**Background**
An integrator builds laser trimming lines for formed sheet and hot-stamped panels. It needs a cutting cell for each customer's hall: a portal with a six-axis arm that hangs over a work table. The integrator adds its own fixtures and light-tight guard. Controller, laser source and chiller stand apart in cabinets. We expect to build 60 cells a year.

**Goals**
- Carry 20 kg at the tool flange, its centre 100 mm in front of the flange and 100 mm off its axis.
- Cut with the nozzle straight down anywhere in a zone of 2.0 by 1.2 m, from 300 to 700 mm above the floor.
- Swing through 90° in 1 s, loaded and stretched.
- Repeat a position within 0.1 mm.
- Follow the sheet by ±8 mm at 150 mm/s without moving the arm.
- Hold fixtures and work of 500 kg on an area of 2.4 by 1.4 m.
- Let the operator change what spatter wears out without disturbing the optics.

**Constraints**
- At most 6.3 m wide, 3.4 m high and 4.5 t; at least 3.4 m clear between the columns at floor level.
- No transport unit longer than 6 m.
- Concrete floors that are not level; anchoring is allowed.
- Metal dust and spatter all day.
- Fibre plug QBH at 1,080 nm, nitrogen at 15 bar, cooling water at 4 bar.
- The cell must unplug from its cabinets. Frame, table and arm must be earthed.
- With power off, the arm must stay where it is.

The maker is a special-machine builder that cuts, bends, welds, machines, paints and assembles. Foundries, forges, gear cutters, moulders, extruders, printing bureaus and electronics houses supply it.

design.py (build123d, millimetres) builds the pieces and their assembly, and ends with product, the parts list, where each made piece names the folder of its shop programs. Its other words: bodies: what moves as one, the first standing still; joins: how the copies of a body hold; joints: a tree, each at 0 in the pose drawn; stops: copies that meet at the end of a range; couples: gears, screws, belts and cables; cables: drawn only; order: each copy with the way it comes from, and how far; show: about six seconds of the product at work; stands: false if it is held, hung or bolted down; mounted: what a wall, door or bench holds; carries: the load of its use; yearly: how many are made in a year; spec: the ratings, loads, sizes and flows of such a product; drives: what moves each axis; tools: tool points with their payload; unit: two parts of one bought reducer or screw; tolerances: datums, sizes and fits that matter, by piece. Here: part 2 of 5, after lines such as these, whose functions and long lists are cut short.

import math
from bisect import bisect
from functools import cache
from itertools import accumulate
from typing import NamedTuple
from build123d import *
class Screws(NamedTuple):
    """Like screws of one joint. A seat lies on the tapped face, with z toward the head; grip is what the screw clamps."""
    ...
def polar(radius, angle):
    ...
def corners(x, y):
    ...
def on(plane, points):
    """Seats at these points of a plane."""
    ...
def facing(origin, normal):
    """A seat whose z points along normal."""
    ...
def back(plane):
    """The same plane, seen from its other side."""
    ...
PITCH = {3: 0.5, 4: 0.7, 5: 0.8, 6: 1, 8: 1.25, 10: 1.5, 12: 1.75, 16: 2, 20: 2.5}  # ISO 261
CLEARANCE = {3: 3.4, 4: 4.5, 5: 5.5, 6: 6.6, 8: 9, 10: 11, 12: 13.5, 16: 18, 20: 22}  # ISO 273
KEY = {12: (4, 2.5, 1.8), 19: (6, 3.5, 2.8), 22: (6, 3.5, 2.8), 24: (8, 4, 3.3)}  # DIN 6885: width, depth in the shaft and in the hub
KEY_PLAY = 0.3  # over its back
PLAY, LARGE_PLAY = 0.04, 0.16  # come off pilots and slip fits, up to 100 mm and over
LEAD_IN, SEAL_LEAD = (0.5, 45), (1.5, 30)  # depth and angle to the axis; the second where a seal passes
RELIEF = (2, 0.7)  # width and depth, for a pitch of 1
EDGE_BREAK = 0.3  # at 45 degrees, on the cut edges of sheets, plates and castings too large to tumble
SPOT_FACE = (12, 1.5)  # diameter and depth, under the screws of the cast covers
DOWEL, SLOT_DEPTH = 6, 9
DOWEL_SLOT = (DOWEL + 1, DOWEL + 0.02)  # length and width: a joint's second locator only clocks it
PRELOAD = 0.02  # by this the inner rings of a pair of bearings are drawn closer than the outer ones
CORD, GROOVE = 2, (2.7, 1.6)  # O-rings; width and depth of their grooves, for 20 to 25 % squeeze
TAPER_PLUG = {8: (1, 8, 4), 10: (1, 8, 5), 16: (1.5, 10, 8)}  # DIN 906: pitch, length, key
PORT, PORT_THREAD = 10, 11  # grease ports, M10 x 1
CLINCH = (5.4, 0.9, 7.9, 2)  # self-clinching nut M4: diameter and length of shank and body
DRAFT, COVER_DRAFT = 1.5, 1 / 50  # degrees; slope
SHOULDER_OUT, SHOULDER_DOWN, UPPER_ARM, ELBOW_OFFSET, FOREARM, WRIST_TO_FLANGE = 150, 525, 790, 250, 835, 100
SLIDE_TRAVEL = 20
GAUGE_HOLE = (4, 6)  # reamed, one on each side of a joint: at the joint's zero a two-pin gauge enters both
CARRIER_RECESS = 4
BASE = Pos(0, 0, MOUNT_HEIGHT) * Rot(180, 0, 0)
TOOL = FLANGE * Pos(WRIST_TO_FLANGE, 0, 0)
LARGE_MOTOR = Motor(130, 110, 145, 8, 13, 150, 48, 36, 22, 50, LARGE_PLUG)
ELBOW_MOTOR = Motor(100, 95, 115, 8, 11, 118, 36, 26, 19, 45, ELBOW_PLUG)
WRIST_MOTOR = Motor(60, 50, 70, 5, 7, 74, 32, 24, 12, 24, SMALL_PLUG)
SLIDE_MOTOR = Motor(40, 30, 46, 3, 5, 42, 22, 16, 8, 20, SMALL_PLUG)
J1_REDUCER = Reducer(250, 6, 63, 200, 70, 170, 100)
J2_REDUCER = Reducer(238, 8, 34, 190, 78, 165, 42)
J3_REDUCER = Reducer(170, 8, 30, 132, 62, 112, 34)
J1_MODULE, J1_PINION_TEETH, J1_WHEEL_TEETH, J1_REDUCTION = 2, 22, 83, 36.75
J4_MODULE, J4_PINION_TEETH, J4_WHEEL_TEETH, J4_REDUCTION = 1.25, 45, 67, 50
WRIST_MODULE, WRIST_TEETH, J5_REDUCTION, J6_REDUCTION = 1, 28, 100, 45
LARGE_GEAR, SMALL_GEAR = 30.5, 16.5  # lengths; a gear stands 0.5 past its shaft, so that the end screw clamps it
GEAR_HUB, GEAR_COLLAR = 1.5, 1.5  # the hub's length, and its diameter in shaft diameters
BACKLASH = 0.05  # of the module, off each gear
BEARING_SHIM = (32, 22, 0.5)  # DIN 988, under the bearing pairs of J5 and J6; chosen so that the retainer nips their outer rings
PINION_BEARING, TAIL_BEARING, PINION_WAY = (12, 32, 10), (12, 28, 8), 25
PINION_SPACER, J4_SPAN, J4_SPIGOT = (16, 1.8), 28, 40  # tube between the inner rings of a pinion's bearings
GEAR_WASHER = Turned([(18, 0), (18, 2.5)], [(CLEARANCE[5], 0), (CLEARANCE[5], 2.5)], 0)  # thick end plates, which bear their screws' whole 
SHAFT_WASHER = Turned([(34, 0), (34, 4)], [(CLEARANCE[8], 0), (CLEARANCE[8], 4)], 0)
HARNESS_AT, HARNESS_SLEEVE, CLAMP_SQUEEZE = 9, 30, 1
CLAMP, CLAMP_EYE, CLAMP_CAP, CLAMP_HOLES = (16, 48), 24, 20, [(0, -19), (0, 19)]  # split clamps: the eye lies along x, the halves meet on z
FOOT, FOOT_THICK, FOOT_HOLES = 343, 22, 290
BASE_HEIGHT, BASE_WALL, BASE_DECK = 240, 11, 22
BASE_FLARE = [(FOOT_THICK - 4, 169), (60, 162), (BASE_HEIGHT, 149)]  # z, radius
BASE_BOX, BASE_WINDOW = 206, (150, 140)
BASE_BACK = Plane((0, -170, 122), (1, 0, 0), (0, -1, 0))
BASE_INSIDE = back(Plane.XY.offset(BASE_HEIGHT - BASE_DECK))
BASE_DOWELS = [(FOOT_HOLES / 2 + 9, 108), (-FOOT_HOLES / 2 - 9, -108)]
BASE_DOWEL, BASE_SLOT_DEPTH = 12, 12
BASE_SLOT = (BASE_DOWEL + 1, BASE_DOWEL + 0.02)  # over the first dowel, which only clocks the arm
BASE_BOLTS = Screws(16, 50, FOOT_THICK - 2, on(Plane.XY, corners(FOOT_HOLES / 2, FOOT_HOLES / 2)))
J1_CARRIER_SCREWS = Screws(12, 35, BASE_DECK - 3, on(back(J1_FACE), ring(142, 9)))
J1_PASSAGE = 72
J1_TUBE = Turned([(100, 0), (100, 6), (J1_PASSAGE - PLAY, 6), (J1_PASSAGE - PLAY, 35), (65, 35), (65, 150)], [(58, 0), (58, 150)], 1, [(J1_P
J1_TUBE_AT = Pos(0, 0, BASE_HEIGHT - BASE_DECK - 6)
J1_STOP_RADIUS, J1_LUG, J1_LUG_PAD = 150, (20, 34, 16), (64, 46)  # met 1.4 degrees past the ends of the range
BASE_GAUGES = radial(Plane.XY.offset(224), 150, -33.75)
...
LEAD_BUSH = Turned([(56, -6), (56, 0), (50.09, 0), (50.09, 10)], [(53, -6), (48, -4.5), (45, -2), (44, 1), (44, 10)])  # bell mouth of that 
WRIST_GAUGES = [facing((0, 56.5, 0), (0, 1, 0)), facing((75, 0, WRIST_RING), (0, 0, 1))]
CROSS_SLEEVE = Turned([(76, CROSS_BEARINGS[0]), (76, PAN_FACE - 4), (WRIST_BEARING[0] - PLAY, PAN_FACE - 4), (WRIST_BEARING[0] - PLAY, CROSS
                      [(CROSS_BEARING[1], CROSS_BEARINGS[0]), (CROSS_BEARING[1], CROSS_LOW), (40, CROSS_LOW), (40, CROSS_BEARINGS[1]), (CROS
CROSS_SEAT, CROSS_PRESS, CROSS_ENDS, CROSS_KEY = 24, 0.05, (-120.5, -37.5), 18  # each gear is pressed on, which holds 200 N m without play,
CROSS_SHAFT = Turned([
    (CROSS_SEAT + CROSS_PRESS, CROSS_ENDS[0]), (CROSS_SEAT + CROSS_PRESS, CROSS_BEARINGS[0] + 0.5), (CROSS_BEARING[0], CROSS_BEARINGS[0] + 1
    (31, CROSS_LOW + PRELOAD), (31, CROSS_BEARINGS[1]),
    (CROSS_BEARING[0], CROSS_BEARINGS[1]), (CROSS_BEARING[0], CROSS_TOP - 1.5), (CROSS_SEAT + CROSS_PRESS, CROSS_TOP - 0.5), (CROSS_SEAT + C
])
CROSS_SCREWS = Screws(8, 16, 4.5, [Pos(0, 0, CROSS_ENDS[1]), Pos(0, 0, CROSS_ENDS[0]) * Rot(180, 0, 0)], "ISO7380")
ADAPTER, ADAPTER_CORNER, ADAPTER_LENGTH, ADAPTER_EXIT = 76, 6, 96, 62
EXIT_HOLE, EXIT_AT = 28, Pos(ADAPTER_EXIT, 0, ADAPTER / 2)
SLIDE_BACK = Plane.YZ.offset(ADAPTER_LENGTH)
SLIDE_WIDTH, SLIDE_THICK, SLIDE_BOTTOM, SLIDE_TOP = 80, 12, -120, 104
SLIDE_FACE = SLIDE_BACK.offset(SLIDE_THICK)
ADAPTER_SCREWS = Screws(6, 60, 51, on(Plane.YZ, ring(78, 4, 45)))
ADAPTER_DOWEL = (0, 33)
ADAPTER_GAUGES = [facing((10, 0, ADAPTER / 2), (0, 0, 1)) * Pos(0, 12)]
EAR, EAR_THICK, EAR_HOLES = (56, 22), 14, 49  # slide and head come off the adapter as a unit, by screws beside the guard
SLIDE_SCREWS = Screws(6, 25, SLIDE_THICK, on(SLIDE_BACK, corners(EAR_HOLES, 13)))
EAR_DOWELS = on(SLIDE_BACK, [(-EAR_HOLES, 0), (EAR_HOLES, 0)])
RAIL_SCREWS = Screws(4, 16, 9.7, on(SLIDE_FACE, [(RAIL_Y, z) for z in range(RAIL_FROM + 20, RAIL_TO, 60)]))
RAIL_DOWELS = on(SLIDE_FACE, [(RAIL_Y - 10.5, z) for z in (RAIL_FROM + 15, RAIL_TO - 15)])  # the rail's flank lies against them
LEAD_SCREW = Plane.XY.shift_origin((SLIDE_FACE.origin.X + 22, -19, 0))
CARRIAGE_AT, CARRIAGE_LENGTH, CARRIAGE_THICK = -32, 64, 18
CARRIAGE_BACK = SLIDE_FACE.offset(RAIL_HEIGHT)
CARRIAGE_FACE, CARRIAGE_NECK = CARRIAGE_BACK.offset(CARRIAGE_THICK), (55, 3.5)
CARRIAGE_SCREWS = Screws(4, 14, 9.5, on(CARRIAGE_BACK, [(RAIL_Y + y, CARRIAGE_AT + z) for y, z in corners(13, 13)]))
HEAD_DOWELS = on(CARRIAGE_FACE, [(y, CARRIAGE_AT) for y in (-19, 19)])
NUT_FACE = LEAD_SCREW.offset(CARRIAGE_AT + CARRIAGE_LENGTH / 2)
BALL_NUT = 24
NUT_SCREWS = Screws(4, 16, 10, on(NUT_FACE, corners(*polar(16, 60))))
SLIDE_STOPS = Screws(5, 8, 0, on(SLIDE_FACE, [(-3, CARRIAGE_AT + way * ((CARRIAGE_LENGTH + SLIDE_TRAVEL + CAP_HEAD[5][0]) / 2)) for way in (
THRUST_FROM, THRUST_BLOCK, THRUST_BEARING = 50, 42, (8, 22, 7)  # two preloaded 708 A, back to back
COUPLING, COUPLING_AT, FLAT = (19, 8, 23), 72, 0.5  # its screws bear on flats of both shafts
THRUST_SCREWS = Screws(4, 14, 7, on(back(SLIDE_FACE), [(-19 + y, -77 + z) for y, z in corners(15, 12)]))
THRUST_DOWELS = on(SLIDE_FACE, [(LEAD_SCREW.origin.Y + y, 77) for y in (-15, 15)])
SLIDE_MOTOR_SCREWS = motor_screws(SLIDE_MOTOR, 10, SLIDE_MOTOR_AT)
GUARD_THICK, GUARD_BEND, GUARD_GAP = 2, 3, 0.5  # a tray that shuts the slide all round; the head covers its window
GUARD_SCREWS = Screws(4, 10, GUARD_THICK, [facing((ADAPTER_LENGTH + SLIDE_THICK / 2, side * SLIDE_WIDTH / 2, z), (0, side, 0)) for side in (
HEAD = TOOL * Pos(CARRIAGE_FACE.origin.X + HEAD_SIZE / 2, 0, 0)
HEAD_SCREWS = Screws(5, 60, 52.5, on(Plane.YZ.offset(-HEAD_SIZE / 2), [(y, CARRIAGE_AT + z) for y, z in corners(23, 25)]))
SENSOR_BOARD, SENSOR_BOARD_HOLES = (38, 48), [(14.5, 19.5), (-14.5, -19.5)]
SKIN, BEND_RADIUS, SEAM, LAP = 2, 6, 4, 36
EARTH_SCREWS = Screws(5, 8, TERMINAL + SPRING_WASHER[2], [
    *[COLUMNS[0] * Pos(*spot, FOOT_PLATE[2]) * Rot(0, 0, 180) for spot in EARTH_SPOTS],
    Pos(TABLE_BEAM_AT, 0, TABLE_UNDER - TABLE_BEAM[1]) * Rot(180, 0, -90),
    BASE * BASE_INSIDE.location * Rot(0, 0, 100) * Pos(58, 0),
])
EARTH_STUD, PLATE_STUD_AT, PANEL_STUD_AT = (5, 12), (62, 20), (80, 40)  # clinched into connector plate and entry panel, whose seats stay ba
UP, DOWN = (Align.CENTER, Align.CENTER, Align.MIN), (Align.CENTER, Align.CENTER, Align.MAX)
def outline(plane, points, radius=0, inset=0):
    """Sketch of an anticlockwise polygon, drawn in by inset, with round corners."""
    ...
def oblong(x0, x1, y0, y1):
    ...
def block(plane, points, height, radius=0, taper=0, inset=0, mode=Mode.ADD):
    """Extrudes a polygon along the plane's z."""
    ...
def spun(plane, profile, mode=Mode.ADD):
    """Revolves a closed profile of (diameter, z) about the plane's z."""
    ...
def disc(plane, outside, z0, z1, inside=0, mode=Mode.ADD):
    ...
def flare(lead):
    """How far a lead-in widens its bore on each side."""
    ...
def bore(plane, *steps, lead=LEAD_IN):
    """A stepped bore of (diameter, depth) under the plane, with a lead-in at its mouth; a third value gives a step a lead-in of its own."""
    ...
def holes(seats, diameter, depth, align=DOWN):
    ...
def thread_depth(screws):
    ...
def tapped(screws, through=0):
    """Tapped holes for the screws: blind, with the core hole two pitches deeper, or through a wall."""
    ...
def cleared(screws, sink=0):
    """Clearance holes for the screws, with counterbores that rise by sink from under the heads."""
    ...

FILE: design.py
def spot_faced(screws):
    """Holes a size up, for the scatter of two castings, each with a cut seat for its head."""
    cleared(screws._replace(size=screws.size + 1))
    holes([seat * Pos(0, 0, screws.grip) for seat in screws.seats], SPOT_FACE[0], 2 * SPOT_FACE[1], UP)


def dowel_slot(seat, locator, depth, size=DOWEL_SLOT):
    """A slot that rises from the seat and points at the joint's round locator."""
    with BuildSketch(Plane(seat.position, locator.position - seat.position, Plane(seat).z_dir)) as sketch:
        SlotOverall(*size)
    extrude(sketch.sketch, depth, mode=Mode.SUBTRACT)


def dowel_seats(seats, depth=SLOT_DEPTH):
    """A slot and a reamed hole, which go over the two dowels of the mating piece."""
    dowel_slot(*seats, depth)
    holes(seats[1:], DOWEL, depth, UP)


def grease_ports(seats, depth):
    """A way in and a way out for the grease of one gear room."""
    holes([seat * Pos(0, 0, 1) for seat in seats], PORT, PORT_THREAD + 1)
    holes(seats, PORT - TAPER_PLUG[PORT][0], depth)


def gauge_holes(seats):
    holes([seat * Pos(0, 0, 1) for seat in seats], GAUGE_HOLE[0], GAUGE_HOLE[1] + 1)


def o_ring_groove(diameter, z, size=GROOVE):
    """On a spigot."""
    disc(Plane.XY, diameter + 1, z - size[0] / 2, z + size[0] / 2, diameter - 2 * size[1], Mode.SUBTRACT)


def o_ring_recess(spigot):
    """The step of a bore that holds an O-ring round a spigot, under its flange."""
    return spigot + 5, GROOVE[1]


def broken(piece):
    """Outside and inside profile of a turned piece, with a chamfer on each square outer corner."""
    sides = []
    for points, way in ((piece.outside, 1), (piece.inside, -1)):
        chain = [Vector(d / 2, z) for d, z in points]
        chain = [chain[0] - Vector(way * 9, 0), *chain, chain[-1] - Vector(way * 9, 0)] if chain else []
        side = []
        for a, b, c in zip(chain, chain[1:], chain[2:]):
            u, v = (b - a).normalized(), (c - b).normalized()
            square = way * u.cross(v).Z > 0.999 and min((b - a).length, (c - b).length) > 2 * piece.chamfer > 0
            side += [b - u * piece.chamfer, b + v * piece.chamfer] if square else [b]
        sides.append([(round(2 * p.X, 3), round(p.Y, 3)) for p in side])
    return sides


def turned(piece):
    outside, inside = broken(piece)
    spun(Plane.XY, outside + (inside[::-1] or [(0, outside[-1][1]), (0, outside[0][1])]))
    for groove in piece.grooves:
        o_ring_groove(*groove)
    for relief in piece.reliefs:
        o_ring_groove(*relief, RELIEF)


def tooth_outline(module, teeth):
    """Sketch of a 20 degree involute spur gear with a tooth on +x."""
    pitch, pressure = module * teeth / 2, math.radians(20)
    base, root, tip = pitch * math.cos(pressure), pitch - 1.25 * module, pitch + module

    def half_angle(radius):
        angle = math.acos(min(base / radius, 1))
        return math.degrees((math.pi / 2 - BACKLASH) / teeth + math.tan(pressure) - pressure - math.tan(angle) + angle)

    start = max(base, root)
    radii = (start, (2 * start + tip) / 3, tip)
    with BuildSketch() as sketch:
        with BuildLine():
            for k in range(teeth):
                at = 360 * k / teeth
                for side in (-1, 1):
                    ThreePointArc(*[polar(r, at + side * half_angle(r)) for r in radii])
                    if root < start:
                        Line(polar(root, at + side * half_angle(start)), polar(start, at + side * half_angle(start)))
                RadiusArc(polar(tip, at - half_angle(tip)), polar(tip, at + half_angle(tip)), -tip)
                Line(polar(root, at + half_angle(start)), polar(root, at + 360 / teeth - half_angle(start)))
        make_face()
    return sketch.sketch


def keyed_bore(shaft, z0, z1, keys=1):
    width, _, depth = KEY[shaft]
    disc(Plane.XY, shaft, z0, z1, mode=Mode.SUBTRACT)
    block(Plane.XY.offset(z0), oblong((1 - keys) * (shaft / 2 + depth), shaft / 2 + depth, -width / 2, width / 2), z1 - z0, mode=Mode.SUBTRACT)


def fitted_key(shaft, z0, z1):
    """A round-ended key in its shaft's groove on +x."""
    width, depth, hub = KEY[shaft]
    block(Plane.YZ.offset(shaft / 2 - depth), oblong(-width / 2, width / 2, z0, z1), depth + hub - KEY_PLAY, width / 2 - 0.01)


def shaft_flat(shaft, z0, z1):
    block(Plane.YZ.offset(shaft / 2 - FLAT), oblong(-shaft, shaft, z0, z1), FLAT, mode=Mode.SUBTRACT)


def box_section(size, length):
    """Rectangular hollow section to EN 10219, along z from 0."""
    width, height, wall = size
    with BuildSketch() as sketch:
        RectangleRounded(width, height, 2 * wall)
        RectangleRounded(width - 2 * wall, height - 2 * wall, wall, mode=Mode.SUBTRACT)
    extrude(sketch.sketch, length)


def folds(faces, inside, thickness, radius):
    """Flats and bends of a sheet whose outer faces are these polygons; each face hangs on an earlier one by a shared edge.
    Gives (corners, outward normal) of each flat, and (parent, child, axis point, axis, span, angle) of each bend."""
    faces = [[Vector(point) for point in face] for face in faces]
    normals = [sum((a.cross(b) for a, b in zip(face, face[1:] + face[:1])), Vector()).normalized() for face in faces]
    normals = [n if n.dot(face[0] - Vector(inside)) > 0 else -n for n, face in zip(normals, faces)]
    flats, edges = [list(face) for face in faces], []
    for child in range(1, len(faces)):
        parent = next(k for k in range(child) if sum(point in faces[k] for point in faces[child]) == 2)
        a, b = [point for point in faces[child] if point in faces[parent]]
        angle = normals[parent].get_angle(normals[child])
        setback = (radius + thickness) * math.tan(math.radians(angle / 2))
        for k in (parent, child):
            for end, other in ((a, b), (b, a)):
                i = faces[k].index(end)
                beside = next(p for p in (faces[k][i - 1], faces[k][(i + 1) % len(faces[k])]) if p != other)
                away = (beside - end).normalized()
                flats[k][i] += away * setback / away.cross((b - a).normalized()).length
        edges.append((parent, child, a, b, angle))
    bends = []
    for parent, child, a, b, angle in edges:
        axis = normals[parent].cross(normals[child]).normalized()
        centre = a - (normals[parent] + normals[child]) * (radius + thickness) / (1 + normals[parent].dot(normals[child]))
        spans = [sorted((flats[k][faces[k].index(end)] - centre).dot(axis) for end in (a, b)) for k in (parent, child)]
        bends.append((parent, child, centre, axis, (max(s[0] for s in spans), min(s[1] for s in spans)), angle))
    return list(zip(flats, normals)), bends


def folded(faces, inside, thickness=SKIN, radius=BEND_RADIUS, edge_break=0):
    """Adds the bent sheet."""
    flats, bends = folds(faces, inside, thickness, radius)
    panels, curves = [], []
    for parent, _, centre, axis, (start, end), angle in bends:
        normal = flats[parent][1]
        strip = [centre + axis * s + normal * r for s, r in oblong(start, end, radius, radius + thickness)]
        curves.append(Solid.revolve(Face(Wire.make_polygon(strip)), angle, Axis(centre, axis)))
    for points, normal in flats:
        panel = Solid.extrude(Face(Wire.make_polygon(points)), -normal * thickness)
        free = [edge for edge in panel.edges() if abs(normal.dot(edge % 0)) < 0.5 and all(curve.distance_to(edge @ 0.5) > edge_break for curve in curves)]
        panels.append(panel.chamfer(edge_break, None, free) if edge_break else panel)
    add(panels[0].fuse(*panels[1:], *curves, tol=1e-4))


def break_edges(plate):
    """Chamfers the outline of a flat plate on both sides."""
    chamfer(plate.edges().filter_by(Plane.XY), EDGE_BREAK)


def oval(x, half, z0, z1, above, below, mid, crown):
    """Section of a sculpted link: widest at mid, with draft from there and crown degrees across its top and bottom.
    Fullness 2 is an ellipse, 6 nearly square."""
    edges = []
    for high, power in ((z1 - mid, above), (z0 - mid, below)):
        lean = min(math.tan(math.radians(2 * DRAFT)) * abs(high), 0.6 * half) if power > 2 else 0
        turns = [k * math.pi / 400 for k in range(401)]
        rise = [abs(math.sin(t)) ** (2 / power) if 0 < k < 400 else 0 for k, t in enumerate(turns)]
        across = [(half - lean * r) * math.copysign(abs(math.cos(t)) ** (2 / power), math.cos(t)) for t, r in zip(turns, rise)]
        fine = [Vector(x, y, mid + (high - math.copysign(y * math.tan(math.radians(crown)), high)) * r) for y, r in zip(across, rise)]
        run = [0, *accumulate((b - a).length for a, b in zip(fine, fine[1:]))]
        spots = [(bisect(run, s := run[-1] * k / 12) - 1, s) for k in range(1, 12)]
        points = [fine[0], *(fine[i] + (fine[i + 1] - fine[i]) * ((s - run[i]) / (run[i + 1] - run[i])) for i, s in spots), fine[-1]]
        ways = [Vector(0, -lean, way * high).normalized() * (run[-1] / 12) for way in (1, -1)]
        edges.append(Edge.make_spline(points, ways, parameters=list(range(13)), scale=False))
    return Wire(edges)


def barrel(row, way):
    """Rows that close a link with a half round about z, from the tip inward."""
    x, half, z0, z1, above, below, mid = row
    rows = []
    for f in (0.12, 0.2, 0.3, 0.4, 0.5, 0.6, 0.7, 0.8, 0.87, 0.93, 0.97, 0.99, 1):
        high = 1 - (1 - f) ** 4 * 1.3
        rows.append((x + way * half * (1 - math.sqrt(1 - f * f)), half * f, mid + (z0 - mid) * high, mid + (z1 - mid) * high, above, below, mid))
    return rows


def even(rows, count):
    """Rows at even steps, on curves through the given ones that never overshoot them."""
    steps = [math.hypot(b[0] - a[0], max(abs(v - u) for u, v in zip(a[1:4], b[1:4]))) for a, b in zip(rows, rows[1:])]
    rates = [[(v - u) / h for u, v in zip(a, b)] for a, b, h in zip(rows, rows[1:], steps)]
    slopes = [rates[0], *([2 * p * q / (p + q) if p * q > 0 else 0 for p, q in zip(a, b)] for a, b in zip(rates, rates[1:])), rates[-1]]
    out = []
    for i in range(count):
        s, k = i * sum(steps) / (count - 1), 0
        while k < len(steps) - 1 and s > steps[k]:
            s, k = s - steps[k], k + 1
        t, h = s / steps[k], steps[k]
        out.append([(1 + 2 * t) * (1 - t) ** 2 * a + t * (1 - t) ** 2 * h * p + t * t * (3 - 2 * t) * b + t * t * (t - 1) * h * q
                    for a, b, p, q in zip(rows[k], rows[k + 1], slopes[k], slopes[k + 1])])
    return out


def sculpted(rows, round_start=False, round_end=False, grow=0, count=40, crown=0):
    """A smooth solid along x through rows of (x, half width, bottom, top, fullness, widest line)."""
    rows = [(x, half + grow, z0 - grow, z1 + grow, *fullness, mid) for x, half, z0, z1, fullness, mid in rows]
    rows = (barrel(rows[0], 1) if round_start else rows[:1]) + rows[1:-1] + (barrel(rows[-1], -1)[::-1] if round_end else rows[-1:])
    return Solid.make_loft([oval(*row, crown) for row in even(rows, count)])


def hood_skin(axis, sections, radius):
    return loft([outline(axis.offset(at), points, radius, draft) for at, points, draft, _ in sections], ruled=True)


def hood(axis, sections, radius):
    """A faceted cover, lofted through sections and open at the first."""
    hood_skin(axis, sections, radius)
    room = [outline(axis.offset(at + shift), points, radius - COVER_WALL, draft + COVER_WALL) for at, points, draft, shift in sections[:-1]]
    at, points, _, shift = sections[-1]
    loft([*room, outline(axis.offset(at + shift), points, radius - COVER_WALL / 2, COVER_WALL / 2)], ruled=True, mode=Mode.SUBTRACT)


def rim_screws(axis, points, sides):
    """Screws through the middle of these sides of a cover, into the lip under it."""
    seats = []
    for k in sides:
        a, b = (axis.from_local_coords(point) for point in (points[k], points[(k + 1) % len(points)]))
        outward = (b - a).normalized().cross(axis.z_dir)
        seats.append(facing((a + b) / 2 - outward * (COVER_WALL + LIP_GAP), outward))
    return Screws(5, 16, COVER_WALL + LIP_GAP - SPOT_FACE[1], seats, "ISO7380")


def mirrored(points):
    """A polygon as seen from the back of its plane."""
    return [(x, -y) for x, y in reversed(points)]


def make_lip_tape(seam, points, radius, screws):
    """Lies round the lip under a cover; drawn free, as it is before the cover squeezes it."""
    thick, wide = LIP_TAPE
    start, inset = back(seam).offset((LIP - wide) / 2), COVER_WALL + LIP_GAP
    with BuildPart() as tape:
        block(start, mirrored(points), wide, radius - inset + thick, inset=inset - thick)
        block(back(seam), mirrored(points), LIP, radius - inset, DRAFT, inset, Mode.SUBTRACT)
        cleared(screws)
    return tape.part


SHOULDER_SCREWS = rim_screws(J2_AXIS.offset(SHOULDER_SEAM - LIP / 2), SHOULDER_OUTLINE, SHOULDER_SCREW_SIDES)
ELBOW_SCREWS = rim_screws(J3_AXIS.offset(-LIP / 2), ELBOW_OUTLINE, ELBOW_SCREW_SIDES)


# ================================================================ Castings and covers of the arm
@cache
def base_body():
    with BuildPart() as base:
        block(Plane.XY, corners(FOOT / 2, FOOT / 2), FOOT_THICK, 22, DRAFT)
        spun(Plane.XY.rotated((0, 0, -90)), [(0, BASE_FLARE[0][0]), *[(2 * r, z) for z, r in BASE_FLARE], (0, BASE_HEIGHT)])
        fillet(base.edges().group_by(Axis.Z)[-1], 10)
        block(Plane.XY.offset(FOOT_THICK), oblong(-BASE_BOX / 2, BASE_BOX / 2, -178, -100), BASE_HEIGHT - 2 * FOOT_THICK, 6, DRAFT)
        split(bisect_by=BASE_BACK, keep=Keep.BOTTOM)
        (width, length, height), rear = J1_LUG, -J1_STOP_RADIUS - J1_LUG[1] / 2
        block(Plane.XY.offset(BASE_HEIGHT - FOOT_THICK), oblong(-J1_LUG_PAD[0] / 2, J1_LUG_PAD[0] / 2, rear - 2, rear + J1_LUG_PAD[1]), FOOT_THICK, 6, DRAFT)
        block(Plane.XY.offset(BASE_HEIGHT), oblong(-width / 2, width / 2, rear, rear + length), height, 3, DRAFT)
    return base.part


@cache
def base_room():
    deck = BASE_HEIGHT - BASE_DECK - 3
    with BuildPart() as room:
        spun(Plane.XY, [(0, 0), (2 * (BASE_FLARE[1][1] - BASE_WALL) + 6, 0), (2 * (BASE_FLARE[2][1] - BASE_WALL), deck), (0, deck)])
        fillet(room.edges().group_by(Axis.Z)[-1], 10)
        block(BASE_BACK, corners(BASE_WINDOW[0] / 2, BASE_WINDOW[1] / 2), -70, 14)
    return room.part


def make_base():
    with BuildPart() as base:
        add(base_body())
        add(base_room(), mode=Mode.SUBTRACT)
        bore(Plane.XY.offset(BASE_HEIGHT), (J1_REDUCER.carrier, 3), (J1_PASSAGE, 30))
        bore(BASE_INSIDE.offset(4), (170, 4), (J1_PASSAGE, 10, SEAL_LEAD), lead=0)
        gauge_holes(BASE_GAUGES)
        cleared(J1_CARRIER_SCREWS)
        cleared(BASE_BOLTS)
        holes([seat * Pos(0, 0, BASE_BOLTS.grip) for seat in BASE_BOLTS.seats], 32, 5, UP)
        clock, locator = on(Plane.XY, BASE_DOWELS)
        holes([locator], BASE_DOWEL, FOOT_THICK, UP)
        holes([clock], TOOLING_HOLE, FOOT_THICK, UP)
        dowel_slot(clock, locator, BASE_SLOT_DEPTH, BASE_SLOT)
        tapped(J1_TUBE_SCREWS)
        tapped(PLATE_SCREWS)
        tapped(EARTH_SCREWS.within(BASE))
    return base.part


@cache
def turret_body():
    seat, flange, pad = J1_SEAT.origin.Z, J2_SEAT.origin.X, LARGE_MOTOR.frame / 2 + 3
    with BuildPart() as turret:
        spun(J1_SEAT.rotated((0, 0, 90)), [(0, 0), (2 * DISC_RADIUS, 0), (2 * DISC_RADIUS, DISC_RIM - 6), (2 * DISC_RADIUS - 12, DISC_RIM), (0, DISC_THICK)])
        with BuildSketch(Plane.YZ):  # pad of the J1 motor
            with Locations((-J1_CENTRES, seat + 37)):
                RectangleRounded(2 * pad, 70, 5)
        extrude(amount=pad, both=True, taper=DRAFT)
        block(back(J1_MOTOR), corners(pad + 2, pad + 2), 20, mode=Mode.SUBTRACT)
        block(J2_AXIS, TURRET_OUTLINE, GUIDE_FACE.origin.X, 18, DRAFT)
        block(back(J2_AXIS), mirrored(TURRET_OUTLINE), -SHOULDER_SEAM, 18, DRAFT)
        block(back(J2_AXIS.offset(SHOULDER_SEAM)), mirrored(SHOULDER_OUTLINE), LIP, SHOULDER_CORNER - COVER_WALL - LIP_GAP, DRAFT, COVER_WALL + LIP_GAP)
        spun(J2_AXIS.rotated((-90, 0, 0)), [(0, -30), (180, -30), (2 * J2_BARREL + 5, 0), (2 * J2_BARREL, flange), (0, flange)])
        width, near, far, top = J2_LUG
        for plane, side in J2_LUGS:
            block(plane, oblong(J2_STOP_RADIUS - width / 2, J2_STOP_RADIUS + width / 2, *sorted((side * near, side * far))), top, 4, DRAFT)
        block(J1_SEAT, [(-24, DISC_RADIUS - 10), (24, DISC_RADIUS - 10), (24, J1_STOP_RADIUS + 16), (0, J1_STOP_RADIUS + 26), (-24, J1_STOP_RADIUS + 16)], 10)  # seat of the stop pin
        block(back(J2_AXIS.offset(-3)), mirrored(SHOULDER_OUTLINE), 70, 14, -2, 18, Mode.SUBTRACT)
    return turret.part


def make_turret():
    with BuildPart() as turret:
        add(turret_body())
        bore(back(J1_SEAT), (J1_REDUCER.body, 9), (180, 35), (85, 45, LEAD_IN), (68, 60), lead=SEAL_LEAD)
        bore(back(J1_MOTOR), (LARGE_MOTOR.pilot, 7), (56, 60), lead=SEAL_LEAD)
        bore(J2_SEAT, (J2_REDUCER.body, 50), (LARGE_MOTOR.pilot, 80), lead=SEAL_LEAD)
        bore(back(J2_AXIS), (LARGE_MOTOR.pilot, 6), lead=SEAL_LEAD)
        bore(J1_PIN_AT, (J1_PIN, J1_PIN_SEAT))
        gauge_holes(TURRET_GAUGES)
        block(back(J2_AXIS), corners(68, 68), 4, 12, mode=Mode.SUBTRACT)
        for screws in (J1_CASE_SCREWS, J1_MOTOR_SCREWS, J2_CASE_SCREWS, J2_MOTOR_SCREWS, GUIDE_SCREWS):
            tapped(screws)
        tapped(SHOULDER_SCREWS, through=16)
        grease_ports(*J1_PORTS)
        grease_ports(*J2_PORTS)
        holes(TURRET_TOOLING, TOOLING_HOLE, DISC_THICK)
    return turret.part


@cache
def shoulder_cover_body():
    with BuildPart() as cover:
        hood(J2_AXIS, SHOULDER_COVER, SHOULDER_CORNER)
        with Locations(J2_AXIS.location * Pos(-110, -88, SHOULDER_SEAM)):  # way for the J2 lead
            Box(20, 36, 54, align=DOWN, mode=Mode.SUBTRACT)
    return cover.part


def make_shoulder_cover():
    with BuildPart() as cover:
        add(shoulder_cover_body())
        spot_faced(SHOULDER_SCREWS)
    return cover.part


@cache
def upper_arm_body():
    with BuildPart() as arm:
        add(sculpted([(x, half, 4, top, (5, 6), ARM_PARTING) for x, half, top in ARM_ROWS], round_start=True, round_end=True, count=56))
        for plane, diameter in ((Plane.XY, 190), (ARM_END, 136)):
            spun(plane, [(0, 0), (diameter, 0), (diameter + 6, 16), (0, 16)])
        for plane, height in ((back(J2_DOG_AT), J2_DOG[2]), (J2_DOG_AT, 8)):
            block(plane, corners(J2_DOG[0] / 2, J2_DOG[1] / 2), height, 3, DRAFT)
        for spot in on(back(ARM_END.offset(ARM_PARTING - 3)), [polar(J3_STOP_RADIUS, 180 + side * J3_LUG_TURN) for side in (-1, 1)]):
            spun(Plane(spot), [(0, 0), (J3_LUG[0], 0), (J3_LUG[0] - 3, J3_LUG[1] - 3), (0, J3_LUG[1] - 3)])
        for plane, diameter, web in ((Plane.XY, 168, J2_HUB_WEB), (ARM_END, 116, J3_HUB_WEB)):
            spun(plane, [(0, web + 3), (diameter, web + 3), (diameter + 10, 115), (0, 115)], Mode.SUBTRACT)
    return arm.part


@cache
def upper_arm_room():
    """The cored hollow, with the cable channel that opens it outward."""
    with BuildPart() as room:
        block(Plane.XY.offset(4 + ARM_WALL), oblong(*ARM_ROOM, -ARM_ROOM_HALF, ARM_ROOM_HALF), CHANNEL_TOP - 2 * ARM_WALL - 4, taper=4)
        fillet(room.edges(), 20)
        block(Plane.XY.offset(70), oblong(CHANNEL_FROM, CHANNEL_TO, -CHANNEL_WIDTH / 2, CHANNEL_WIDTH / 2), 42, 16)
    return room.part


def make_upper_arm():
    with BuildPart() as arm:
        add(upper_arm_body())
        add(upper_arm_room(), mode=Mode.SUBTRACT)
        for plane, reducer, web in ((Plane.XY, J2_REDUCER, J2_HUB_WEB), (ARM_END, J3_REDUCER, J3_HUB_WEB)):
            bore(back(plane), (reducer.carrier, CARRIER_RECESS))
            bore(plane.offset(web + 4), (reducer.carrier - 4, 4), lead=0)
        split(bisect_by=Plane.YZ.offset(GATE_LAND))
        holes(ARM_TOOLING, TOOLING_HOLE, 2 * ARM_WALL)
        block(CHANNEL_COVER_AT, corners(CHANNEL_COVER[0] / 2 + 1, CHANNEL_COVER[1] / 2 + 1), 10, 11, mode=Mode.SUBTRACT)
        cleared(J2_CARRIER_SCREWS)
        cleared(J3_CARRIER_SCREWS)
        tapped(CHANNEL_SCREWS, through=12)
        tapped(J2_BUFFER_STUDS)
        gauge_holes(ARM_GAUGES)
    return arm.part


@cache
def elbow_body():
    neck = oblong(J4_REAR + 3, J4_FRONT - 2, NECK_FOOT, ELBOW_OFFSET + 16)
    with BuildPart() as elbow:
        disc(J4_AXIS.rotated((0, 90, 0)), 2 * J4_BARREL, J4_REAR, J4_FRONT)
        fillet(elbow.edges().filter_by(GeomType.CIRCLE).sort_by(Axis.Y)[0], 2)
        block(J3_AXIS, neck, NECK_ARM_SIDE, 8, DRAFT)
        block(back(J3_AXIS), mirrored(neck), NECK_DRIVE_SIDE, 8, DRAFT)
        block(J3_AXIS, ELBOW_OUTLINE, 12, ELBOW_CORNER, DRAFT)
        block(back(J3_AXIS), mirrored(ELBOW_OUTLINE), LIP, ELBOW_CORNER - COVER_WALL - LIP_GAP, DRAFT, COVER_WALL + LIP_GAP)
        block(back(J3_AXIS), mirrored(ELBOW_OUTLINE), LIP, 8, -2, 16, Mode.SUBTRACT)
        block(J3_AXIS, [(-62, 40), (70, 40), (70, 101), (-22, 101)], 56, 6, 3)  # web from the J3 barrel to the neck
        spun(J3_AXIS.rotated((90, 0, 0)), [(0, 6), (2 * J3_BARREL + 5, 6), (2 * J3_BARREL, J3_SEAT.origin.X), (0, J3_SEAT.origin.X)])
        block(J3_DOG_RIB, oblong(J3_BARREL - 18, J3_STOP_RADIUS + 22, -22, 22), J3_SEAT.origin.X, 12, DRAFT)
        block(back(J3_AXIS), mirrored(oblong(ELBOW_CLAMP.origin.Y - 10, 90, ELBOW_CLAMP.origin.Z - 27, 82)), LIP, 3, DRAFT)  # pad of the harness clamp
        for angle in (-90, -35, -145):  # ribs
            rib = Plane((0, 0, 0), (0, *polar(1, angle)), (0, *polar(1, angle - 90)))
            block(rib.offset(-5), [(80, 8), (112, 8), (80, 66)], 10)
    return elbow.part


@cache
def neck_tunnel():
    """Room of the J4 motor: square at the flange, rounder where it passes the seat of the bearing."""
    section = [(J4_CENTRES + x, y) for x, y in corners(NECK_TUNNEL / 2, NECK_TUNNEL / 2)]
    with BuildPart() as tunnel:
        block(J4_DRIVE, section, -NECK_DRIVE_SIDE - NECK_ARM_SIDE, TUNNEL_CORNER)
        block(J4_DRIVE, section, -TUNNEL_MOUTH, 11)
    return tunnel.part


def make_elbow_housing():
    with BuildPart() as elbow:
        add(elbow_body())
        split(bisect_by=J4_DRIVE, keep=Keep.BOTTOM)
        add(neck_tunnel(), mode=Mode.SUBTRACT)
        bore(J3_SEAT, (J3_REDUCER.body, 36), (ELBOW_MOTOR.pilot, 64), lead=SEAL_LEAD)
        bore(back(J3_MOTOR), (ELBOW_MOTOR.pilot, 6), lead=SEAL_LEAD)
        bore(BUFFER_AT, DOG_PILOT)
        block(back(J3_MOTOR), corners(54, 54), 21, 11, mode=Mode.SUBTRACT)
        bore(J4_AXIS.offset(J4_FRONT), (J4_BEARING[1], J4_BEARING[2]), (134, 100))
        bore(back(J4_AXIS.offset(J4_REAR)), (136, 40), lead=SEAL_LEAD)
        bore(J4_DRIVE, o_ring_recess(J4_SPIGOT), (J4_SPIGOT, J4_SPAN + 1, LEAD_IN), (22, 60), lead=0)
        gauge_holes(ELBOW_GAUGES)
        for screws in (J3_CASE_SCREWS, J3_MOTOR_SCREWS, J4_BEARING_SCREWS, J4_RING_SCREWS, J4_COVER_SCREWS, J4_CASE_SCREWS, DOG_SCREWS, ELBOW_CLAMP_SCREWS, ELBOW_MOUNTS):
            tapped(screws)
        tapped(ELBOW_SCREWS, through=16)
        grease_ports(*J3_PORTS)
        grease_ports(*J4_PORTS)
        holes(ELBOW_TOOLING, TOOLING_HOLE, 12)
        holes(RIB_TOOLING, TOOLING_HOLE, LIP + J3_SEAT.origin.X)
    return elbow.part

@cache
def elbow_cover_body():
    with BuildPart() as cover:
        hood(J3_AXIS, ELBOW_COVER, ELBOW_CORNER)
        with BuildSketch(ELBOW_ENTRY.offset(1), ELBOW_EXIT.offset(1)):
            Circle(GROMMET_HOLE / 2)
            Rectangle(LIP + CLAMP_EYE + 2, HARNESS_SLEEVE, align=(Align.MIN, Align.CENTER))
        extrude(amount=-COVER_WALL - 3, mode=Mode.SUBTRACT)
    return cover.part


def make_elbow_cover():
    with BuildPart() as cover:
        add(elbow_cover_body())
        spot_faced(ELBOW_SCREWS)
    return cover.part


@cache
def forearm_skin(grow=0):
    return sculpted(FOREARM_ROWS, round_end=True, grow=grow, count=48, crown=DRAFT)


@cache
def forearm_room():
    with BuildPart() as room:
        add(sculpted(FOREARM_ROOM, count=32, crown=DRAFT))
        block(Plane.XY.offset(-60), oblong(*MOUTH[:2], -MOUTH[2], MOUTH[2]), 100, 14)
    return room.part


@cache
def forearm_body():
    with BuildPart() as forearm:
        add(forearm_skin())
        spun(J5_AXIS, [(0, PAN_FACE + 4), (2 * J5_BOSS, PAN_FACE + 4), (2 * J5_BOSS, J5_BOSS_TOP - 1), (0, J5_BOSS_TOP + 3)])
        block(PAN_JOINT, oblong(PAN_FROM, 1000, -100, 100), 60, mode=Mode.SUBTRACT)
    return forearm.part


def make_forearm():
    with BuildPart() as forearm:
        add(forearm_body())
        spun(Plane.YZ, [(0, ROOT[0][1]), *ROOT, (0, ROOT_END)])
        add(forearm_room(), mode=Mode.SUBTRACT)
        disc(Plane.YZ, PASSAGE, 480, 700, mode=Mode.SUBTRACT)
        bore(back(Plane.YZ.offset(ROOT[0][1])), (ROOT_BORE, 46), lead=0)
        bore(back(J5_AXIS.offset(PAN_FACE)), (WRIST_BEARING[1], WRIST_BEARING[2]), (95, 26, LEAD_IN), (WRIST_FOOT + 3, 40))
        gauge_holes(FOREARM_GAUGES)
        for screws in (J4_GEAR_SCREWS, J5_BEARING_SCREWS, BLOCK_SCREWS, PAN_SCREWS):
            tapped(screws)
        holes(BLOCK_DOWELS, 6, 9)
        tapped(MOUTH_SCREWS)
    return forearm.part


@cache
def gear_pan_room():
    with BuildPart() as room:
        add(sculpted(FOREARM_ROOM, count=32, crown=DRAFT))
        with BuildSketch(PAN_JOINT.offset(-6)):
            with Locations(((FOREARM + 680) / 2, 0)):
                SlotCenterToCenter(FOREARM - 680, 122)
            with Locations((660, 0)):
                Rectangle(60, 122)
        extrude(amount=47, taper=4)
        wall, (half, depth) = oblong(DAM_AT.origin.X - BULKHEAD / 2, DAM_AT.origin.X + BULKHEAD / 2, -70, 70), SADDLE
        block(Plane.XY.offset(PAN_FACE - 44), wall, 52, taper=DRAFT, mode=Mode.SUBTRACT)
        block(PAN_JOINT.offset(-6), oblong(DAM_AT.origin.X - BULKHEAD, DAM_AT.origin.X + BULKHEAD, 2.5 - half, half - 2.5), depth + 3, taper=DRAFT)
    return room.part


@cache
def gear_pan_body():
    with BuildPart() as pan:
        add(forearm_skin())
        block(PAN_JOINT, oblong(PAN_FROM + 1, 1000, -100, 100), 60, taper=DRAFT, mode=Mode.INTERSECT)
    return pan.part


def make_gear_pan():
    with BuildPart() as pan:
        add(gear_pan_body())
        add(gear_pan_room(), mode=Mode.SUBTRACT)
        block(PAN_JOINT, oblong(*MOTOR_RELIEF[:2], -MOTOR_RELIEF[2], MOTOR_RELIEF[2]), MOTOR_RELIEF[3], 6, mode=Mode.SUBTRACT)
        with BuildSketch(PAN_JOINT.offset(PAN_SCREWS.grip)):
            with Locations(*[notch * Pos(PAN_NOTCH[0] / 2, 0) for notch in PAN_NOTCHES]):
                SlotCenterToCenter(*PAN_NOTCH)
        extrude(amount=42, mode=Mode.SUBTRACT)
        block(PAN_JOINT, oblong(DAM_AT.origin.X - BULKHEAD, DAM_AT.origin.X + BULKHEAD, -SADDLE[0], SADDLE[0]), SADDLE[1], mode=Mode.SUBTRACT)
        mouth = [(SADDLE[0], PAN_FACE - SEAL_LEAD[0]), (SADDLE[0] + flare(SEAL_LEAD), PAN_FACE)]
        block(DAM_AT.offset(-BULKHEAD), mouth + [(-y, z) for y, z in reversed(mouth)], 2 * BULKHEAD, mode=Mode.SUBTRACT)
        cleared(PAN_SCREWS)
        grease_ports(*PAN_PORTS)
    return pan.part


def make_forearm_guard():
    """Black saddle round the mouth of the passage, which keeps leads and hoses off the casting's edge."""
    with BuildPart() as guard:
        add(forearm_skin(3.5))
        block(Plane.XZ.offset(-100), GUARD_OUTLINE, 200, 6, mode=Mode.INTERSECT)
        add(forearm_skin(0.3), mode=Mode.SUBTRACT)
        disc(Plane.YZ, PASSAGE - 2, 480, 700, mode=Mode.SUBTRACT)
        holes([Pos(MOUTH[1] - GUARD_LIP - GUARD_MOUTH / 2, 0)], GUARD_MOUTH, PASSAGE)
        cleared(MOUTH_SCREWS, sink=4)
    return guard.part


@cache
def wrist_body():
    with BuildPart() as wrist:
        spun(Plane.YZ, [(0, WRIST_REAR), (2 * WRIST_BARREL - 6, WRIST_REAR), (2 * WRIST_BARREL, 65), (2 * WRIST_RING, 66), (2 * WRIST_RING, WRIST_FRONT), (0, WRIST_FRONT)])
        fillet(wrist.edges().filter_by(GeomType.CIRCLE).sort_by(Axis.X)[0], 14)
        spun(Plane.XY, [(0, J5_BOSS_TOP + 2), (108, J5_BOSS_TOP + 2), (104, 0), (0, 0)])
    return wrist.part


@cache
def wrist_room():
    with BuildPart() as room:
        disc(Plane.YZ, 88, -44, WRIST_FRONT)
        spun(Plane.XY, [(0, -50), (84, -50), (91, -44), (86, 0), (0, 0)])
    return room.part


def make_wrist_body():
    with BuildPart() as wrist:
        add(wrist_body())
        spun(Plane.XY, [(0, J5_SHOULDER), (WRIST_FOOT - 2 * flare(SEAL_LEAD), J5_SHOULDER), (WRIST_FOOT, J5_SHOULDER + SEAL_LEAD[0]), (WRIST_FOOT, J5_BOSS_TOP + 2), (0, J5_BOSS_TOP + 2)])
        add(wrist_room(), mode=Mode.SUBTRACT)
        bore(Plane.YZ.offset(WRIST_FRONT), (WRIST_BEARING[1], WRIST_BEARING[2]), (92, 19))
        bore(back(Plane.YZ.offset(WRIST_REAR)), (70, 9), (58, 16))
        bore(back(Plane.XY.offset(J5_SHOULDER)), (WRIST_BEARING[0], 28))
        gauge_holes(WRIST_GAUGES)
        bore(Plane.XY.offset(WRIST_BARREL), (24, 4), (16, 18), lead=0)  # grease plug, M16 x 1.5
        for screws in (J5_GEAR_SCREWS, J6_BEARING_SCREWS, J6_RING_SCREWS):
            tapped(screws)
    return wrist.part


# ================================================================ Gears, shafts, tubes and housings of the drives
def spur_gear(module, teeth, shaft, length):  # the flanks stay as hobbed and hardened
    with BuildPart() as gear:
        extrude(Plane.XY.offset(GEAR_HUB) * tooth_outline(module, teeth), length - GEAR_HUB, dir=(0, 0, 1))
        disc(Plane.XY, GEAR_COLLAR * shaft, 0, GEAR_HUB)
        keyed_bore(shaft, 0, length)
    return gear.part


def make_j1_pinion():
    return spur_gear(J1_MODULE, J1_PINION_TEETH, LARGE_MOTOR.shaft, LARGE_GEAR)


def make_j4_motor_gear():
    return spur_gear(J4_MODULE, J4_PINION_TEETH, WRIST_MOTOR.shaft, SMALL_GEAR)


def make_j4_wheel():
    return spur_gear(J4_MODULE, J4_WHEEL_TEETH, WRIST_MOTOR.shaft, SMALL_GEAR)


def make_wrist_gear():
    return spur_gear(WRIST_MODULE, WRIST_TEETH, WRIST_MOTOR.shaft, SMALL_GEAR)


def make_j1_wheel():
    with BuildPart() as wheel:
        extrude(Plane.XY.offset(-3) * tooth_outline(J1_MODULE, J1_WHEEL_TEETH), 16, dir=(0, 0, 1))
        bore(back(Plane.XY.offset(-3)), (J1_REDUCER.bore, 3), (J1_PASSAGE, 16), lead=0)
        bore(Plane.XY.offset(13), (J1_REDUCER.bore, 13 - J1_WHEEL_SCREWS.grip), lead=0)
        cleared(J1_WHEEL_SCREWS.within(J1_SLEEVE_END.location))
    return wheel.part


def ring_piece(profile, screws=None, sink=0):
    with BuildPart() as piece:
        turned(profile)
        if screws:
            cleared(screws, sink)
    return piece.part


def make_j1_cable_tube():
    return ring_piece(J1_TUBE, J1_TUBE_SCREWS.within(J1_TUBE_AT))


def make_j4_cable_tube():
    return ring_piece(J4_TUBE, J4_GEAR_SCREWS.within(J4_TUBE_AT))


def make_j6_cable_tube():
    return ring_piece(J6_TUBE)


def make_j4_seal_ring():
    return ring_piece(J4_SEAL_RING, J4_RING_SCREWS.within(J4_AXIS.offset(J4_FRONT).location), 8)


def make_j4_rear_cover():
    return ring_piece(J4_REAR_COVER, J4_COVER_SCREWS.within(back(J4_AXIS.offset(J4_REAR)).location))


def make_j6_seal_ring():
    return ring_piece(J6_SEAL_RING, J6_RING_SCREWS.within(Plane.YZ.offset(WRIST_FRONT).location), 6)


def make_mitre_spacer():
    return ring_piece(SPACER, FLANGE_SCREWS.within(J6_SHOULDER.offset(-2).location))


def make_stop_dog():
    return ring_piece(STOP_DOG)


def make_j1_stop_pin():
    return ring_piece(J1_STOP_PIN)


def make_gear_washer():
    return ring_piece(GEAR_WASHER)


def make_shaft_washer():
    return ring_piece(SHAFT_WASHER)


def make_lead_bush():
    return ring_piece(LEAD_BUSH)


def make_cross_sleeve():
    """Its inner shoulder is faced to suit the measured pair of bearings, so that their cones meet the shaft's collar at the preload."""
    with BuildPart() as sleeve:
        turned(CROSS_SLEEVE)
        holes([seat * Pos(0, 0, J5_GEAR_SCREWS.grip) for seat in J5_GEAR_SCREWS.seats], CLEARANCE[J5_GEAR_SCREWS.size], 5)
    return sleeve.part


def pinion_spacer(length):
    outside, wall = PINION_SPACER
    with BuildPart() as spacer:
        disc(Plane.XY, outside, 0, length, outside - 2 * wall)
    return spacer.part


def make_short_spacer():
    """Ground to suit the shoulders of its gear case, less the preload."""
    return pinion_spacer(J4_SPAN + J4_CASE_FLOOR - 2 * PINION_BEARING[2] - PRELOAD)


def make_long_spacer():
    return pinion_spacer(WRIST_SPAN - 2 * PINION_BEARING[2])


def make_tool_flange():
    face = Plane.YZ.offset(WRIST_FRONT - WRIST_TO_FLANGE).location
    with BuildPart() as flange:
        turned(TOOL_FLANGE)
        cleared(FLANGE_SCREWS.within(Plane.YZ.offset(WRIST_FRONT).location), sink=7)
        tapped(ADAPTER_SCREWS.within(face))
        holes([Pos(*ADAPTER_DOWEL, WRIST_TO_FLANGE - WRIST_FRONT)], 6, 8)
    return flange.part


def make_cross_shaft():
    width, depth, _ = KEY[CROSS_SEAT]
    with BuildPart() as shaft:
        turned(CROSS_SHAFT)
        with BuildSketch(*[Plane.YZ.rotated((0, 0, turn)).offset(CROSS_SEAT / 2 - depth) for turn in (0, 180)]):
            with Locations(*[(0, z) for z in CROSS_ENDS]):
                SlotOverall(2 * CROSS_KEY, width, rotation=90)
        extrude(amount=depth + 1, mode=Mode.SUBTRACT)
        tapped(CROSS_SCREWS)
    return shaft.part


def make_j4_gear_case():
    """Holds the J4 motor and the hypoid pinion, and comes off as a unit."""
    length, width, height = J4_CASE
    with BuildPart() as case:
        with BuildSketch(Pos(J4_CASE_AT, 0)):
            RectangleRounded(length, width, 8)
        extrude(amount=height)
        disc(Plane.XY, J4_SPIGOT - PLAY, -J4_SPAN, 0)
        with BuildSketch(Plane.XY.offset(J4_CASE_FLOOR)):
            Circle(J4_CASE_ROOMS[0] / 2)
            with Locations((J4_CENTRES, 0)):
                Circle(J4_CASE_ROOMS[1] / 2)
        extrude(amount=height, mode=Mode.SUBTRACT)
        bore(Plane.XY.offset(J4_CASE_FLOOR), PINION_BEARING[1:], (PINION_WAY, J4_SPAN))
        bore(back(Plane.XY.offset(-J4_SPAN)), PINION_BEARING[1:])
        bore(back(J4_MOTOR), o_ring_recess(WRIST_MOTOR.pilot), (WRIST_MOTOR.pilot, 9), lead=0)
        tapped(J4_MOTOR_SCREWS)
        cleared(J4_CASE_SCREWS.within(J4_DRIVE.location))
    return case.part


def make_j4_case_lid():
    with BuildPart() as lid:
        with BuildSketch(Pos(J4_CASE_AT, 0)):
            RectangleRounded(*J4_CASE[:2], 8)
        extrude(amount=2)
        holes(on(Plane.XY, J4_CASE_SPOTS), CLEARANCE[5], 2, UP)
    return lid.part


def make_pinion_block():
    """Carries the long hypoid pinions of J5 and J6; the motor plate shuts the two pockets of the spur gears."""
    y, top = BLOCK_WIDTH / 2, -50
    with BuildPart() as carrier:
        block(BLOCK_AT, oblong(-y, y, BLOCK_BOTTOM, PAN_FACE), BLOCK_LENGTH)
        block(BLOCK_AT, oblong(-y, y, BLOCK_BOTTOM, top), BLOCK_HEAD)
        chamfer(carrier.edges().filter_by(Axis.X).group_by(Axis.Z)[0], BLOCK_CORNER)
        with BuildSketch(BLOCK_AT):
            with Locations(*[(at, z + WRIST_CENTRES / 2) for at, z in WRIST_SHAFTS]):
                SlotCenterToCenter(WRIST_CENTRES, GEAR_POCKET, rotation=90)
        extrude(amount=GEAR_ROOM, mode=Mode.SUBTRACT)
        width, depth = DAM_GROOVE
        for strip in (oblong(-y, y, BLOCK_BOTTOM, BLOCK_BOTTOM + depth), oblong(-y, depth - y, BLOCK_BOTTOM, PAN_FACE), oblong(y - depth, y, BLOCK_BOTTOM, PAN_FACE)):
            block(DAM_AT.offset(-width / 2), strip, width, mode=Mode.SUBTRACT)
        for at, z in WRIST_SHAFTS:
            axis = BLOCK_AT.shift_origin((BLOCK_AT.origin.X, at, z))
            bore(back(axis.offset(GEAR_ROOM)), (TAIL_BEARING[1], TAIL_BEARING[2] + 0.5), (PINION_WAY, BLOCK_LENGTH - GEAR_ROOM))
            bore(axis.offset(BLOCK_LENGTH), (PINION_BEARING[1], 2 * PINION_BEARING[2] + BEARING_SHIM[2] - PLAY))
        tapped(RETAINER_SCREWS)
        cleared(BLOCK_SCREWS, sink=10)
        dowel_seats(BLOCK_DOWELS)
        tapped(MOTOR_PLATE_SCREWS)
        holes(MOTOR_PLATE_DOWELS, 6, 10)
    return carrier.part


def make_motor_plate():
    with BuildPart() as plate:
        block(MOTOR_PLATE_AT, MOTOR_PLATE, MOTOR_PLATE_THICK, 5)
        for y, z in WRIST_MOTORS:
            bore(back(MOTOR_PLATE_AT.shift_origin((MOTOR_PLATE_AT.origin.X, y, z))), o_ring_recess(WRIST_MOTOR.pilot), (WRIST_MOTOR.pilot, 4), (GEAR_POCKET, MOTOR_PLATE_THICK), lead=0)
        tapped(WRIST_MOTOR_SCREWS, through=MOTOR_PLATE_THICK)
        cleared(MOTOR_PLATE_SCREWS, sink=6)
        dowel_seats(MOTOR_PLATE_DOWELS, MOTOR_PLATE_THICK)
    return plate.part


def make_bearing_retainer():
    """Clamps the outer rings of both front pairs in the pinion block."""
    with BuildPart() as plate:
        block(Plane.XY, oblong(-BLOCK_WIDTH / 2, BLOCK_WIDTH / 2, BLOCK_BOTTOM, PAN_FACE - 0.5), RETAINER_THICK, 3)
        holes(on(Plane.XY, WRIST_SHAFTS), PINION_WAY, RETAINER_THICK, UP)
        cleared(RETAINER_SCREWS.within(RETAINER_AT.location))
    return plate.part


def make_grease_dam():
    """Glued into the groove round the pinion block, so that the pan slides over it; drawn free, before the pan squeezes it by a fifth."""
    side, floor, cut = BLOCK_WIDTH / 2 - DAM_GROOVE[1], BLOCK_BOTTOM + DAM_GROOVE[1], BLOCK_CORNER - 2 * DAM_GROOVE[1]
    half = [(side + DAM_SECTION, floor - DAM_SECTION), (side + DAM_SECTION, PAN_FACE), (side, PAN_FACE), (side, floor + cut), (side - cut, floor)]
    with BuildPart() as dam:
        block(Plane.XY, half + [(-y, z) for y, z in reversed(half)], DAM_THICK)
    return dam.part


def make_channel_cover():
    with BuildPart() as cover:
        with BuildSketch():
            RectangleRounded(*CHANNEL_COVER, 10)
        extrude(amount=2)
        break_edges(cover)
        for screws in (CHANNEL_SCREWS, CLAMP_SCREWS):
            cleared(screws.within(CHANNEL_COVER_AT.location))
    return cover.part


def clamp_eye(seat, length):
    """Half of the eye that squeezes the harness, flared at both ends."""
    for turn in (90, -90):
        bore(Plane(seat * Rot(0, turn, 0)).offset(length / 2), (HARNESS_SLEEVE - CLAMP_SQUEEZE, length / 2), lead=SEAL_LEAD)


def make_harness_clamp():
    with BuildPart() as clamp:
        Box(*CLAMP, CLAMP_EYE, align=UP)
        clamp_eye(Pos(), CLAMP[0])
        holes(on(Plane.XY, CLAMP_HOLES), CLEARANCE[CLAMP_SCREWS.size], CLAMP_EYE, UP)
    return clamp.part


def make_clamp_cap():
    with BuildPart() as cap:
        Box(*CLAMP, CLAMP_CAP, align=DOWN)
        clamp_eye(Pos(), CLAMP[0])
        holes(on(Plane.XY, CLAMP_HOLES), CLAMP_SCREWS.size, thread_depth(CLAMP_SCREWS))
        holes(on(Plane.XY, CLAMP_HOLES), CLAMP_SCREWS.size - PITCH[CLAMP_SCREWS.size], CLAMP_CAP)
    return cap.part


def make_harness_guide():
    """Lower half of the clamp on the turret, where the twist of J1 ends and the loop of J2 begins."""
    with BuildPart() as guide:
        block(Plane.XY, GUIDE_OUTLINE, GUIDE_THICK)
        fillet(guide.edges().filter_by(Axis.Z).filter_by_position(Axis.X, GUIDE_EYE[0], 0), 7)
        block(Plane.XY, oblong(GUIDE_EYE[0] - CLAMP[1] / 2, GUIDE_EYE[0] + CLAMP[1] / 2, GUIDE_OUTLINE[0][1], GUIDE_EYE[1]), GUIDE_THICK - CLAMP[0])
        clamp_eye(GUIDE_CLAMP.location, CLAMP[0])
        cleared(GUIDE_SCREWS.within(GUIDE_FACE.location), sink=GUIDE_THICK)
        tapped(GUIDE_CLAMP_SCREWS)
    return guide.part


def socket_cutout(at):
    block(Plane.XY.shift_origin((*at, 0)), corners(SOCKET_CUTOUT[0] / 2, SOCKET_CUTOUT[1] / 2), PLATE_THICK, 2, mode=Mode.SUBTRACT)
    holes(on(Plane.XY.shift_origin((*at, 0)), SOCKET_HOLES), CLINCH[0], PLATE_THICK, UP)


def make_connector_plate():
    with BuildPart() as plate:
        with BuildSketch():
            RectangleRounded(*PLATE_SIZE, 8)
        extrude(amount=PLATE_THICK)
        socket_cutout(SOCKET_AT)
        cleared(PLATE_SCREWS.within(BASE_BACK.location))
        cleared(POST_SCREWS)
        holes([Pos(*BATTERY_AT) * seat for seat in BATTERY_SCREWS.seats], CLINCH[0], PLATE_THICK, UP)
        holes([Pos(*BATTERY_LEAD)], 12, PLATE_THICK, UP)
        holes([Pos(*PLATE_STUD_AT)], EARTH_STUD[0], PLATE_THICK, UP)
        holes([Pos(*BOARD_AT) * Pos(*spot) for spot in BATTERY_BOARD_HOLES], STANDOFF[0], PLATE_THICK, UP)
    return plate.part


def board(size, spots):
    with BuildPart() as laminate:
        with BuildSketch():
            Rectangle(*size)
            with Locations(*spots):
                Circle(1.6, mode=Mode.SUBTRACT)
        extrude(amount=BOARD_THICK)
    return laminate.part


def make_battery_board():
    return board(BATTERY_BOARD, BATTERY_BOARD_HOLES)


def make_sensor_board():
    return board(SENSOR_BOARD, SENSOR_BOARD_HOLES)


# ================================================================ Slide and cutting head
def make_tool_adapter():  # rigid, with no breakaway: a touch of the nozzle stops the arm through the gap sensor
    with BuildPart() as adapter:
        block(Plane.YZ, corners(ADAPTER / 2, ADAPTER / 2), ADAPTER_LENGTH, ADAPTER_CORNER)
        ear = [(ADAPTER / 2, -ADAPTER / 2), (EAR[0], -EAR[1]), EAR, (ADAPTER / 2, ADAPTER / 2)]
        block(SLIDE_BACK, ear + [(-y, -z) for y, z in ear], -EAR_THICK, ADAPTER_CORNER)
        disc(Plane.YZ, 50 - PLAY, -3, 0)
        bore(back(Plane.YZ.offset(-3)), (42, 85))
        holes([EXIT_AT], EXIT_HOLE, ADAPTER / 2)
        cleared(ADAPTER_SCREWS, sink=ADAPTER_LENGTH)
        dowel_slot(*on(Plane.YZ, [ADAPTER_DOWEL, (0, 0)]), SLOT_DEPTH)
        tapped(SLIDE_SCREWS, through=EAR_THICK)
        holes(EAR_DOWELS, 6, 9)
        gauge_holes(ADAPTER_GAUGES)
    return adapter.part


def make_slide_plate():
    with BuildPart() as plate:
        y = SLIDE_WIDTH / 2
        edge = [(y, SLIDE_BOTTOM), (y, -EAR[1]), (EAR[0], -EAR[1]), EAR, (y, EAR[1]), (y, SLIDE_TOP)]
        block(SLIDE_BACK, edge + [(-y, z) for y, z in reversed(edge)], SLIDE_THICK, 5.5)
        cleared(SLIDE_SCREWS)
        dowel_seats(EAR_DOWELS, SLIDE_THICK)
        holes(RAIL_DOWELS + THRUST_DOWELS, 6, SLIDE_THICK)
        cleared(THRUST_SCREWS, sink=6)
        tapped(RAIL_SCREWS, through=SLIDE_THICK)
        tapped(SLIDE_STOPS, through=SLIDE_THICK)
        tapped(GUARD_SCREWS)
    return plate.part


def make_thrust_block():
    x, y, half = *tuple(LEAD_SCREW.origin)[:2], THRUST_BLOCK / 2
    with BuildPart() as housing:
        block(Plane.XY.offset(THRUST_FROM), oblong(SLIDE_FACE.origin.X, x + half, y - half, y + half), SLIDE_TOP - THRUST_FROM, 1)
        bore(LEAD_SCREW.offset(SLIDE_TOP), (SLIDE_MOTOR.pilot, 4), (24, 37), (22, 44 - PRELOAD), (18, 50))
        bore(back(LEAD_SCREW.offset(THRUST_FROM)), (22, 7))
        holes([facing((x + half, y, SLIDE_TOP - 21), (1, 0, 0))], 17, half - 6)  # key's way to the coupling
        tapped(THRUST_SCREWS)
        dowel_seats(THRUST_DOWELS)
        tapped(SLIDE_MOTOR_SCREWS)
    return housing.part

def make_carriage():
    x0, x1, x2, y = SLIDE_FACE.origin.X + 2, CARRIAGE_BACK.origin.X, CARRIAGE_FACE.origin.X, SLIDE_WIDTH / 2 - 2
    neck, step = CARRIAGE_NECK[0] / 2, x2 - CARRIAGE_NECK[1]
    with BuildPart() as carriage:
        block(Plane.XY.offset(CARRIAGE_AT - CARRIAGE_LENGTH / 2), [(x0, -y), (step, -y), (step, -neck), (x2, -neck), (x2, neck), (step, neck), (step, y), (x1, y), (x1, 0), (x0, 0)], CARRIAGE_LENGTH)
        bore(NUT_FACE, (BALL_NUT, 32), (14, CARRIAGE_LENGTH))
        cleared(CARRIAGE_SCREWS, sink=CARRIAGE_THICK)
        tapped(NUT_SCREWS)
        holes(HEAD_DOWELS, 6, 9)
        tapped(HEAD_SCREWS.within(HEAD.inverse() * TOOL))
    return carriage.part


def guard_sheet():
    """Front, both sides, bottom and top of the tray. The sides are notched for the plate's ears, the top for the ball screw."""
    front, rear, face = CARRIAGE_FACE.origin.X - GUARD_GAP, ADAPTER_LENGTH, SLIDE_FACE.origin.X + GUARD_GAP
    y, low, high, relief = SLIDE_WIDTH / 2 + GUARD_THICK, SLIDE_BOTTOM - GUARD_GAP - GUARD_THICK, THRUST_FROM - GUARD_GAP, GUARD_BEND + GUARD_THICK + 1
    neck, inner, ear, (x_screw, y_screw, _) = front - relief, SLIDE_WIDTH / 2 - GUARD_GAP, EAR[1] + 6, LEAD_SCREW.origin
    half = [(y - relief, low), (y - relief, low + relief), (y, low + relief), (y, high - relief), (y - relief, high - relief), (y - relief, high)]
    side = [(front, low + relief), (front, high - relief), (neck, high - relief), (neck, high), (rear, high), (rear, ear), (face, ear), (face, -ear), (rear, -ear), (rear, low), (neck, low), (neck, low + relief)]
    slot = [(face, y_screw + 8), (x_screw + 8, y_screw + 8), (x_screw + 8, y_screw - 8), (face, y_screw - 8)]

    def end(z, reach, notch):
        edge = [(front, y - relief), (neck, y - relief), (neck, inner), (reach, inner)]
        return [(*spot, z) for spot in edge + notch + mirrored(edge)]

    faces = [[(front, *spot) for spot in half + [(-w, z) for w, z in reversed(half)]], *[[(x, s * y, z) for x, z in side] for s in (1, -1)], end(low, rear, []), end(high, face, slot)]
    return faces, (face, 0, 0), GUARD_THICK, GUARD_BEND


def make_slide_guard():
    with BuildPart() as guard:
        folded(*guard_sheet())
        window = corners(CARRIAGE_NECK[0] / 2 + 1, (CARRIAGE_LENGTH + SLIDE_TRAVEL) / 2 + 1.5)
        block(CARRIAGE_FACE, [(y, CARRIAGE_AT + z) for y, z in window], -CARRIAGE_NECK[1], 1, mode=Mode.SUBTRACT)
        cleared(GUARD_SCREWS)
    return guard.part
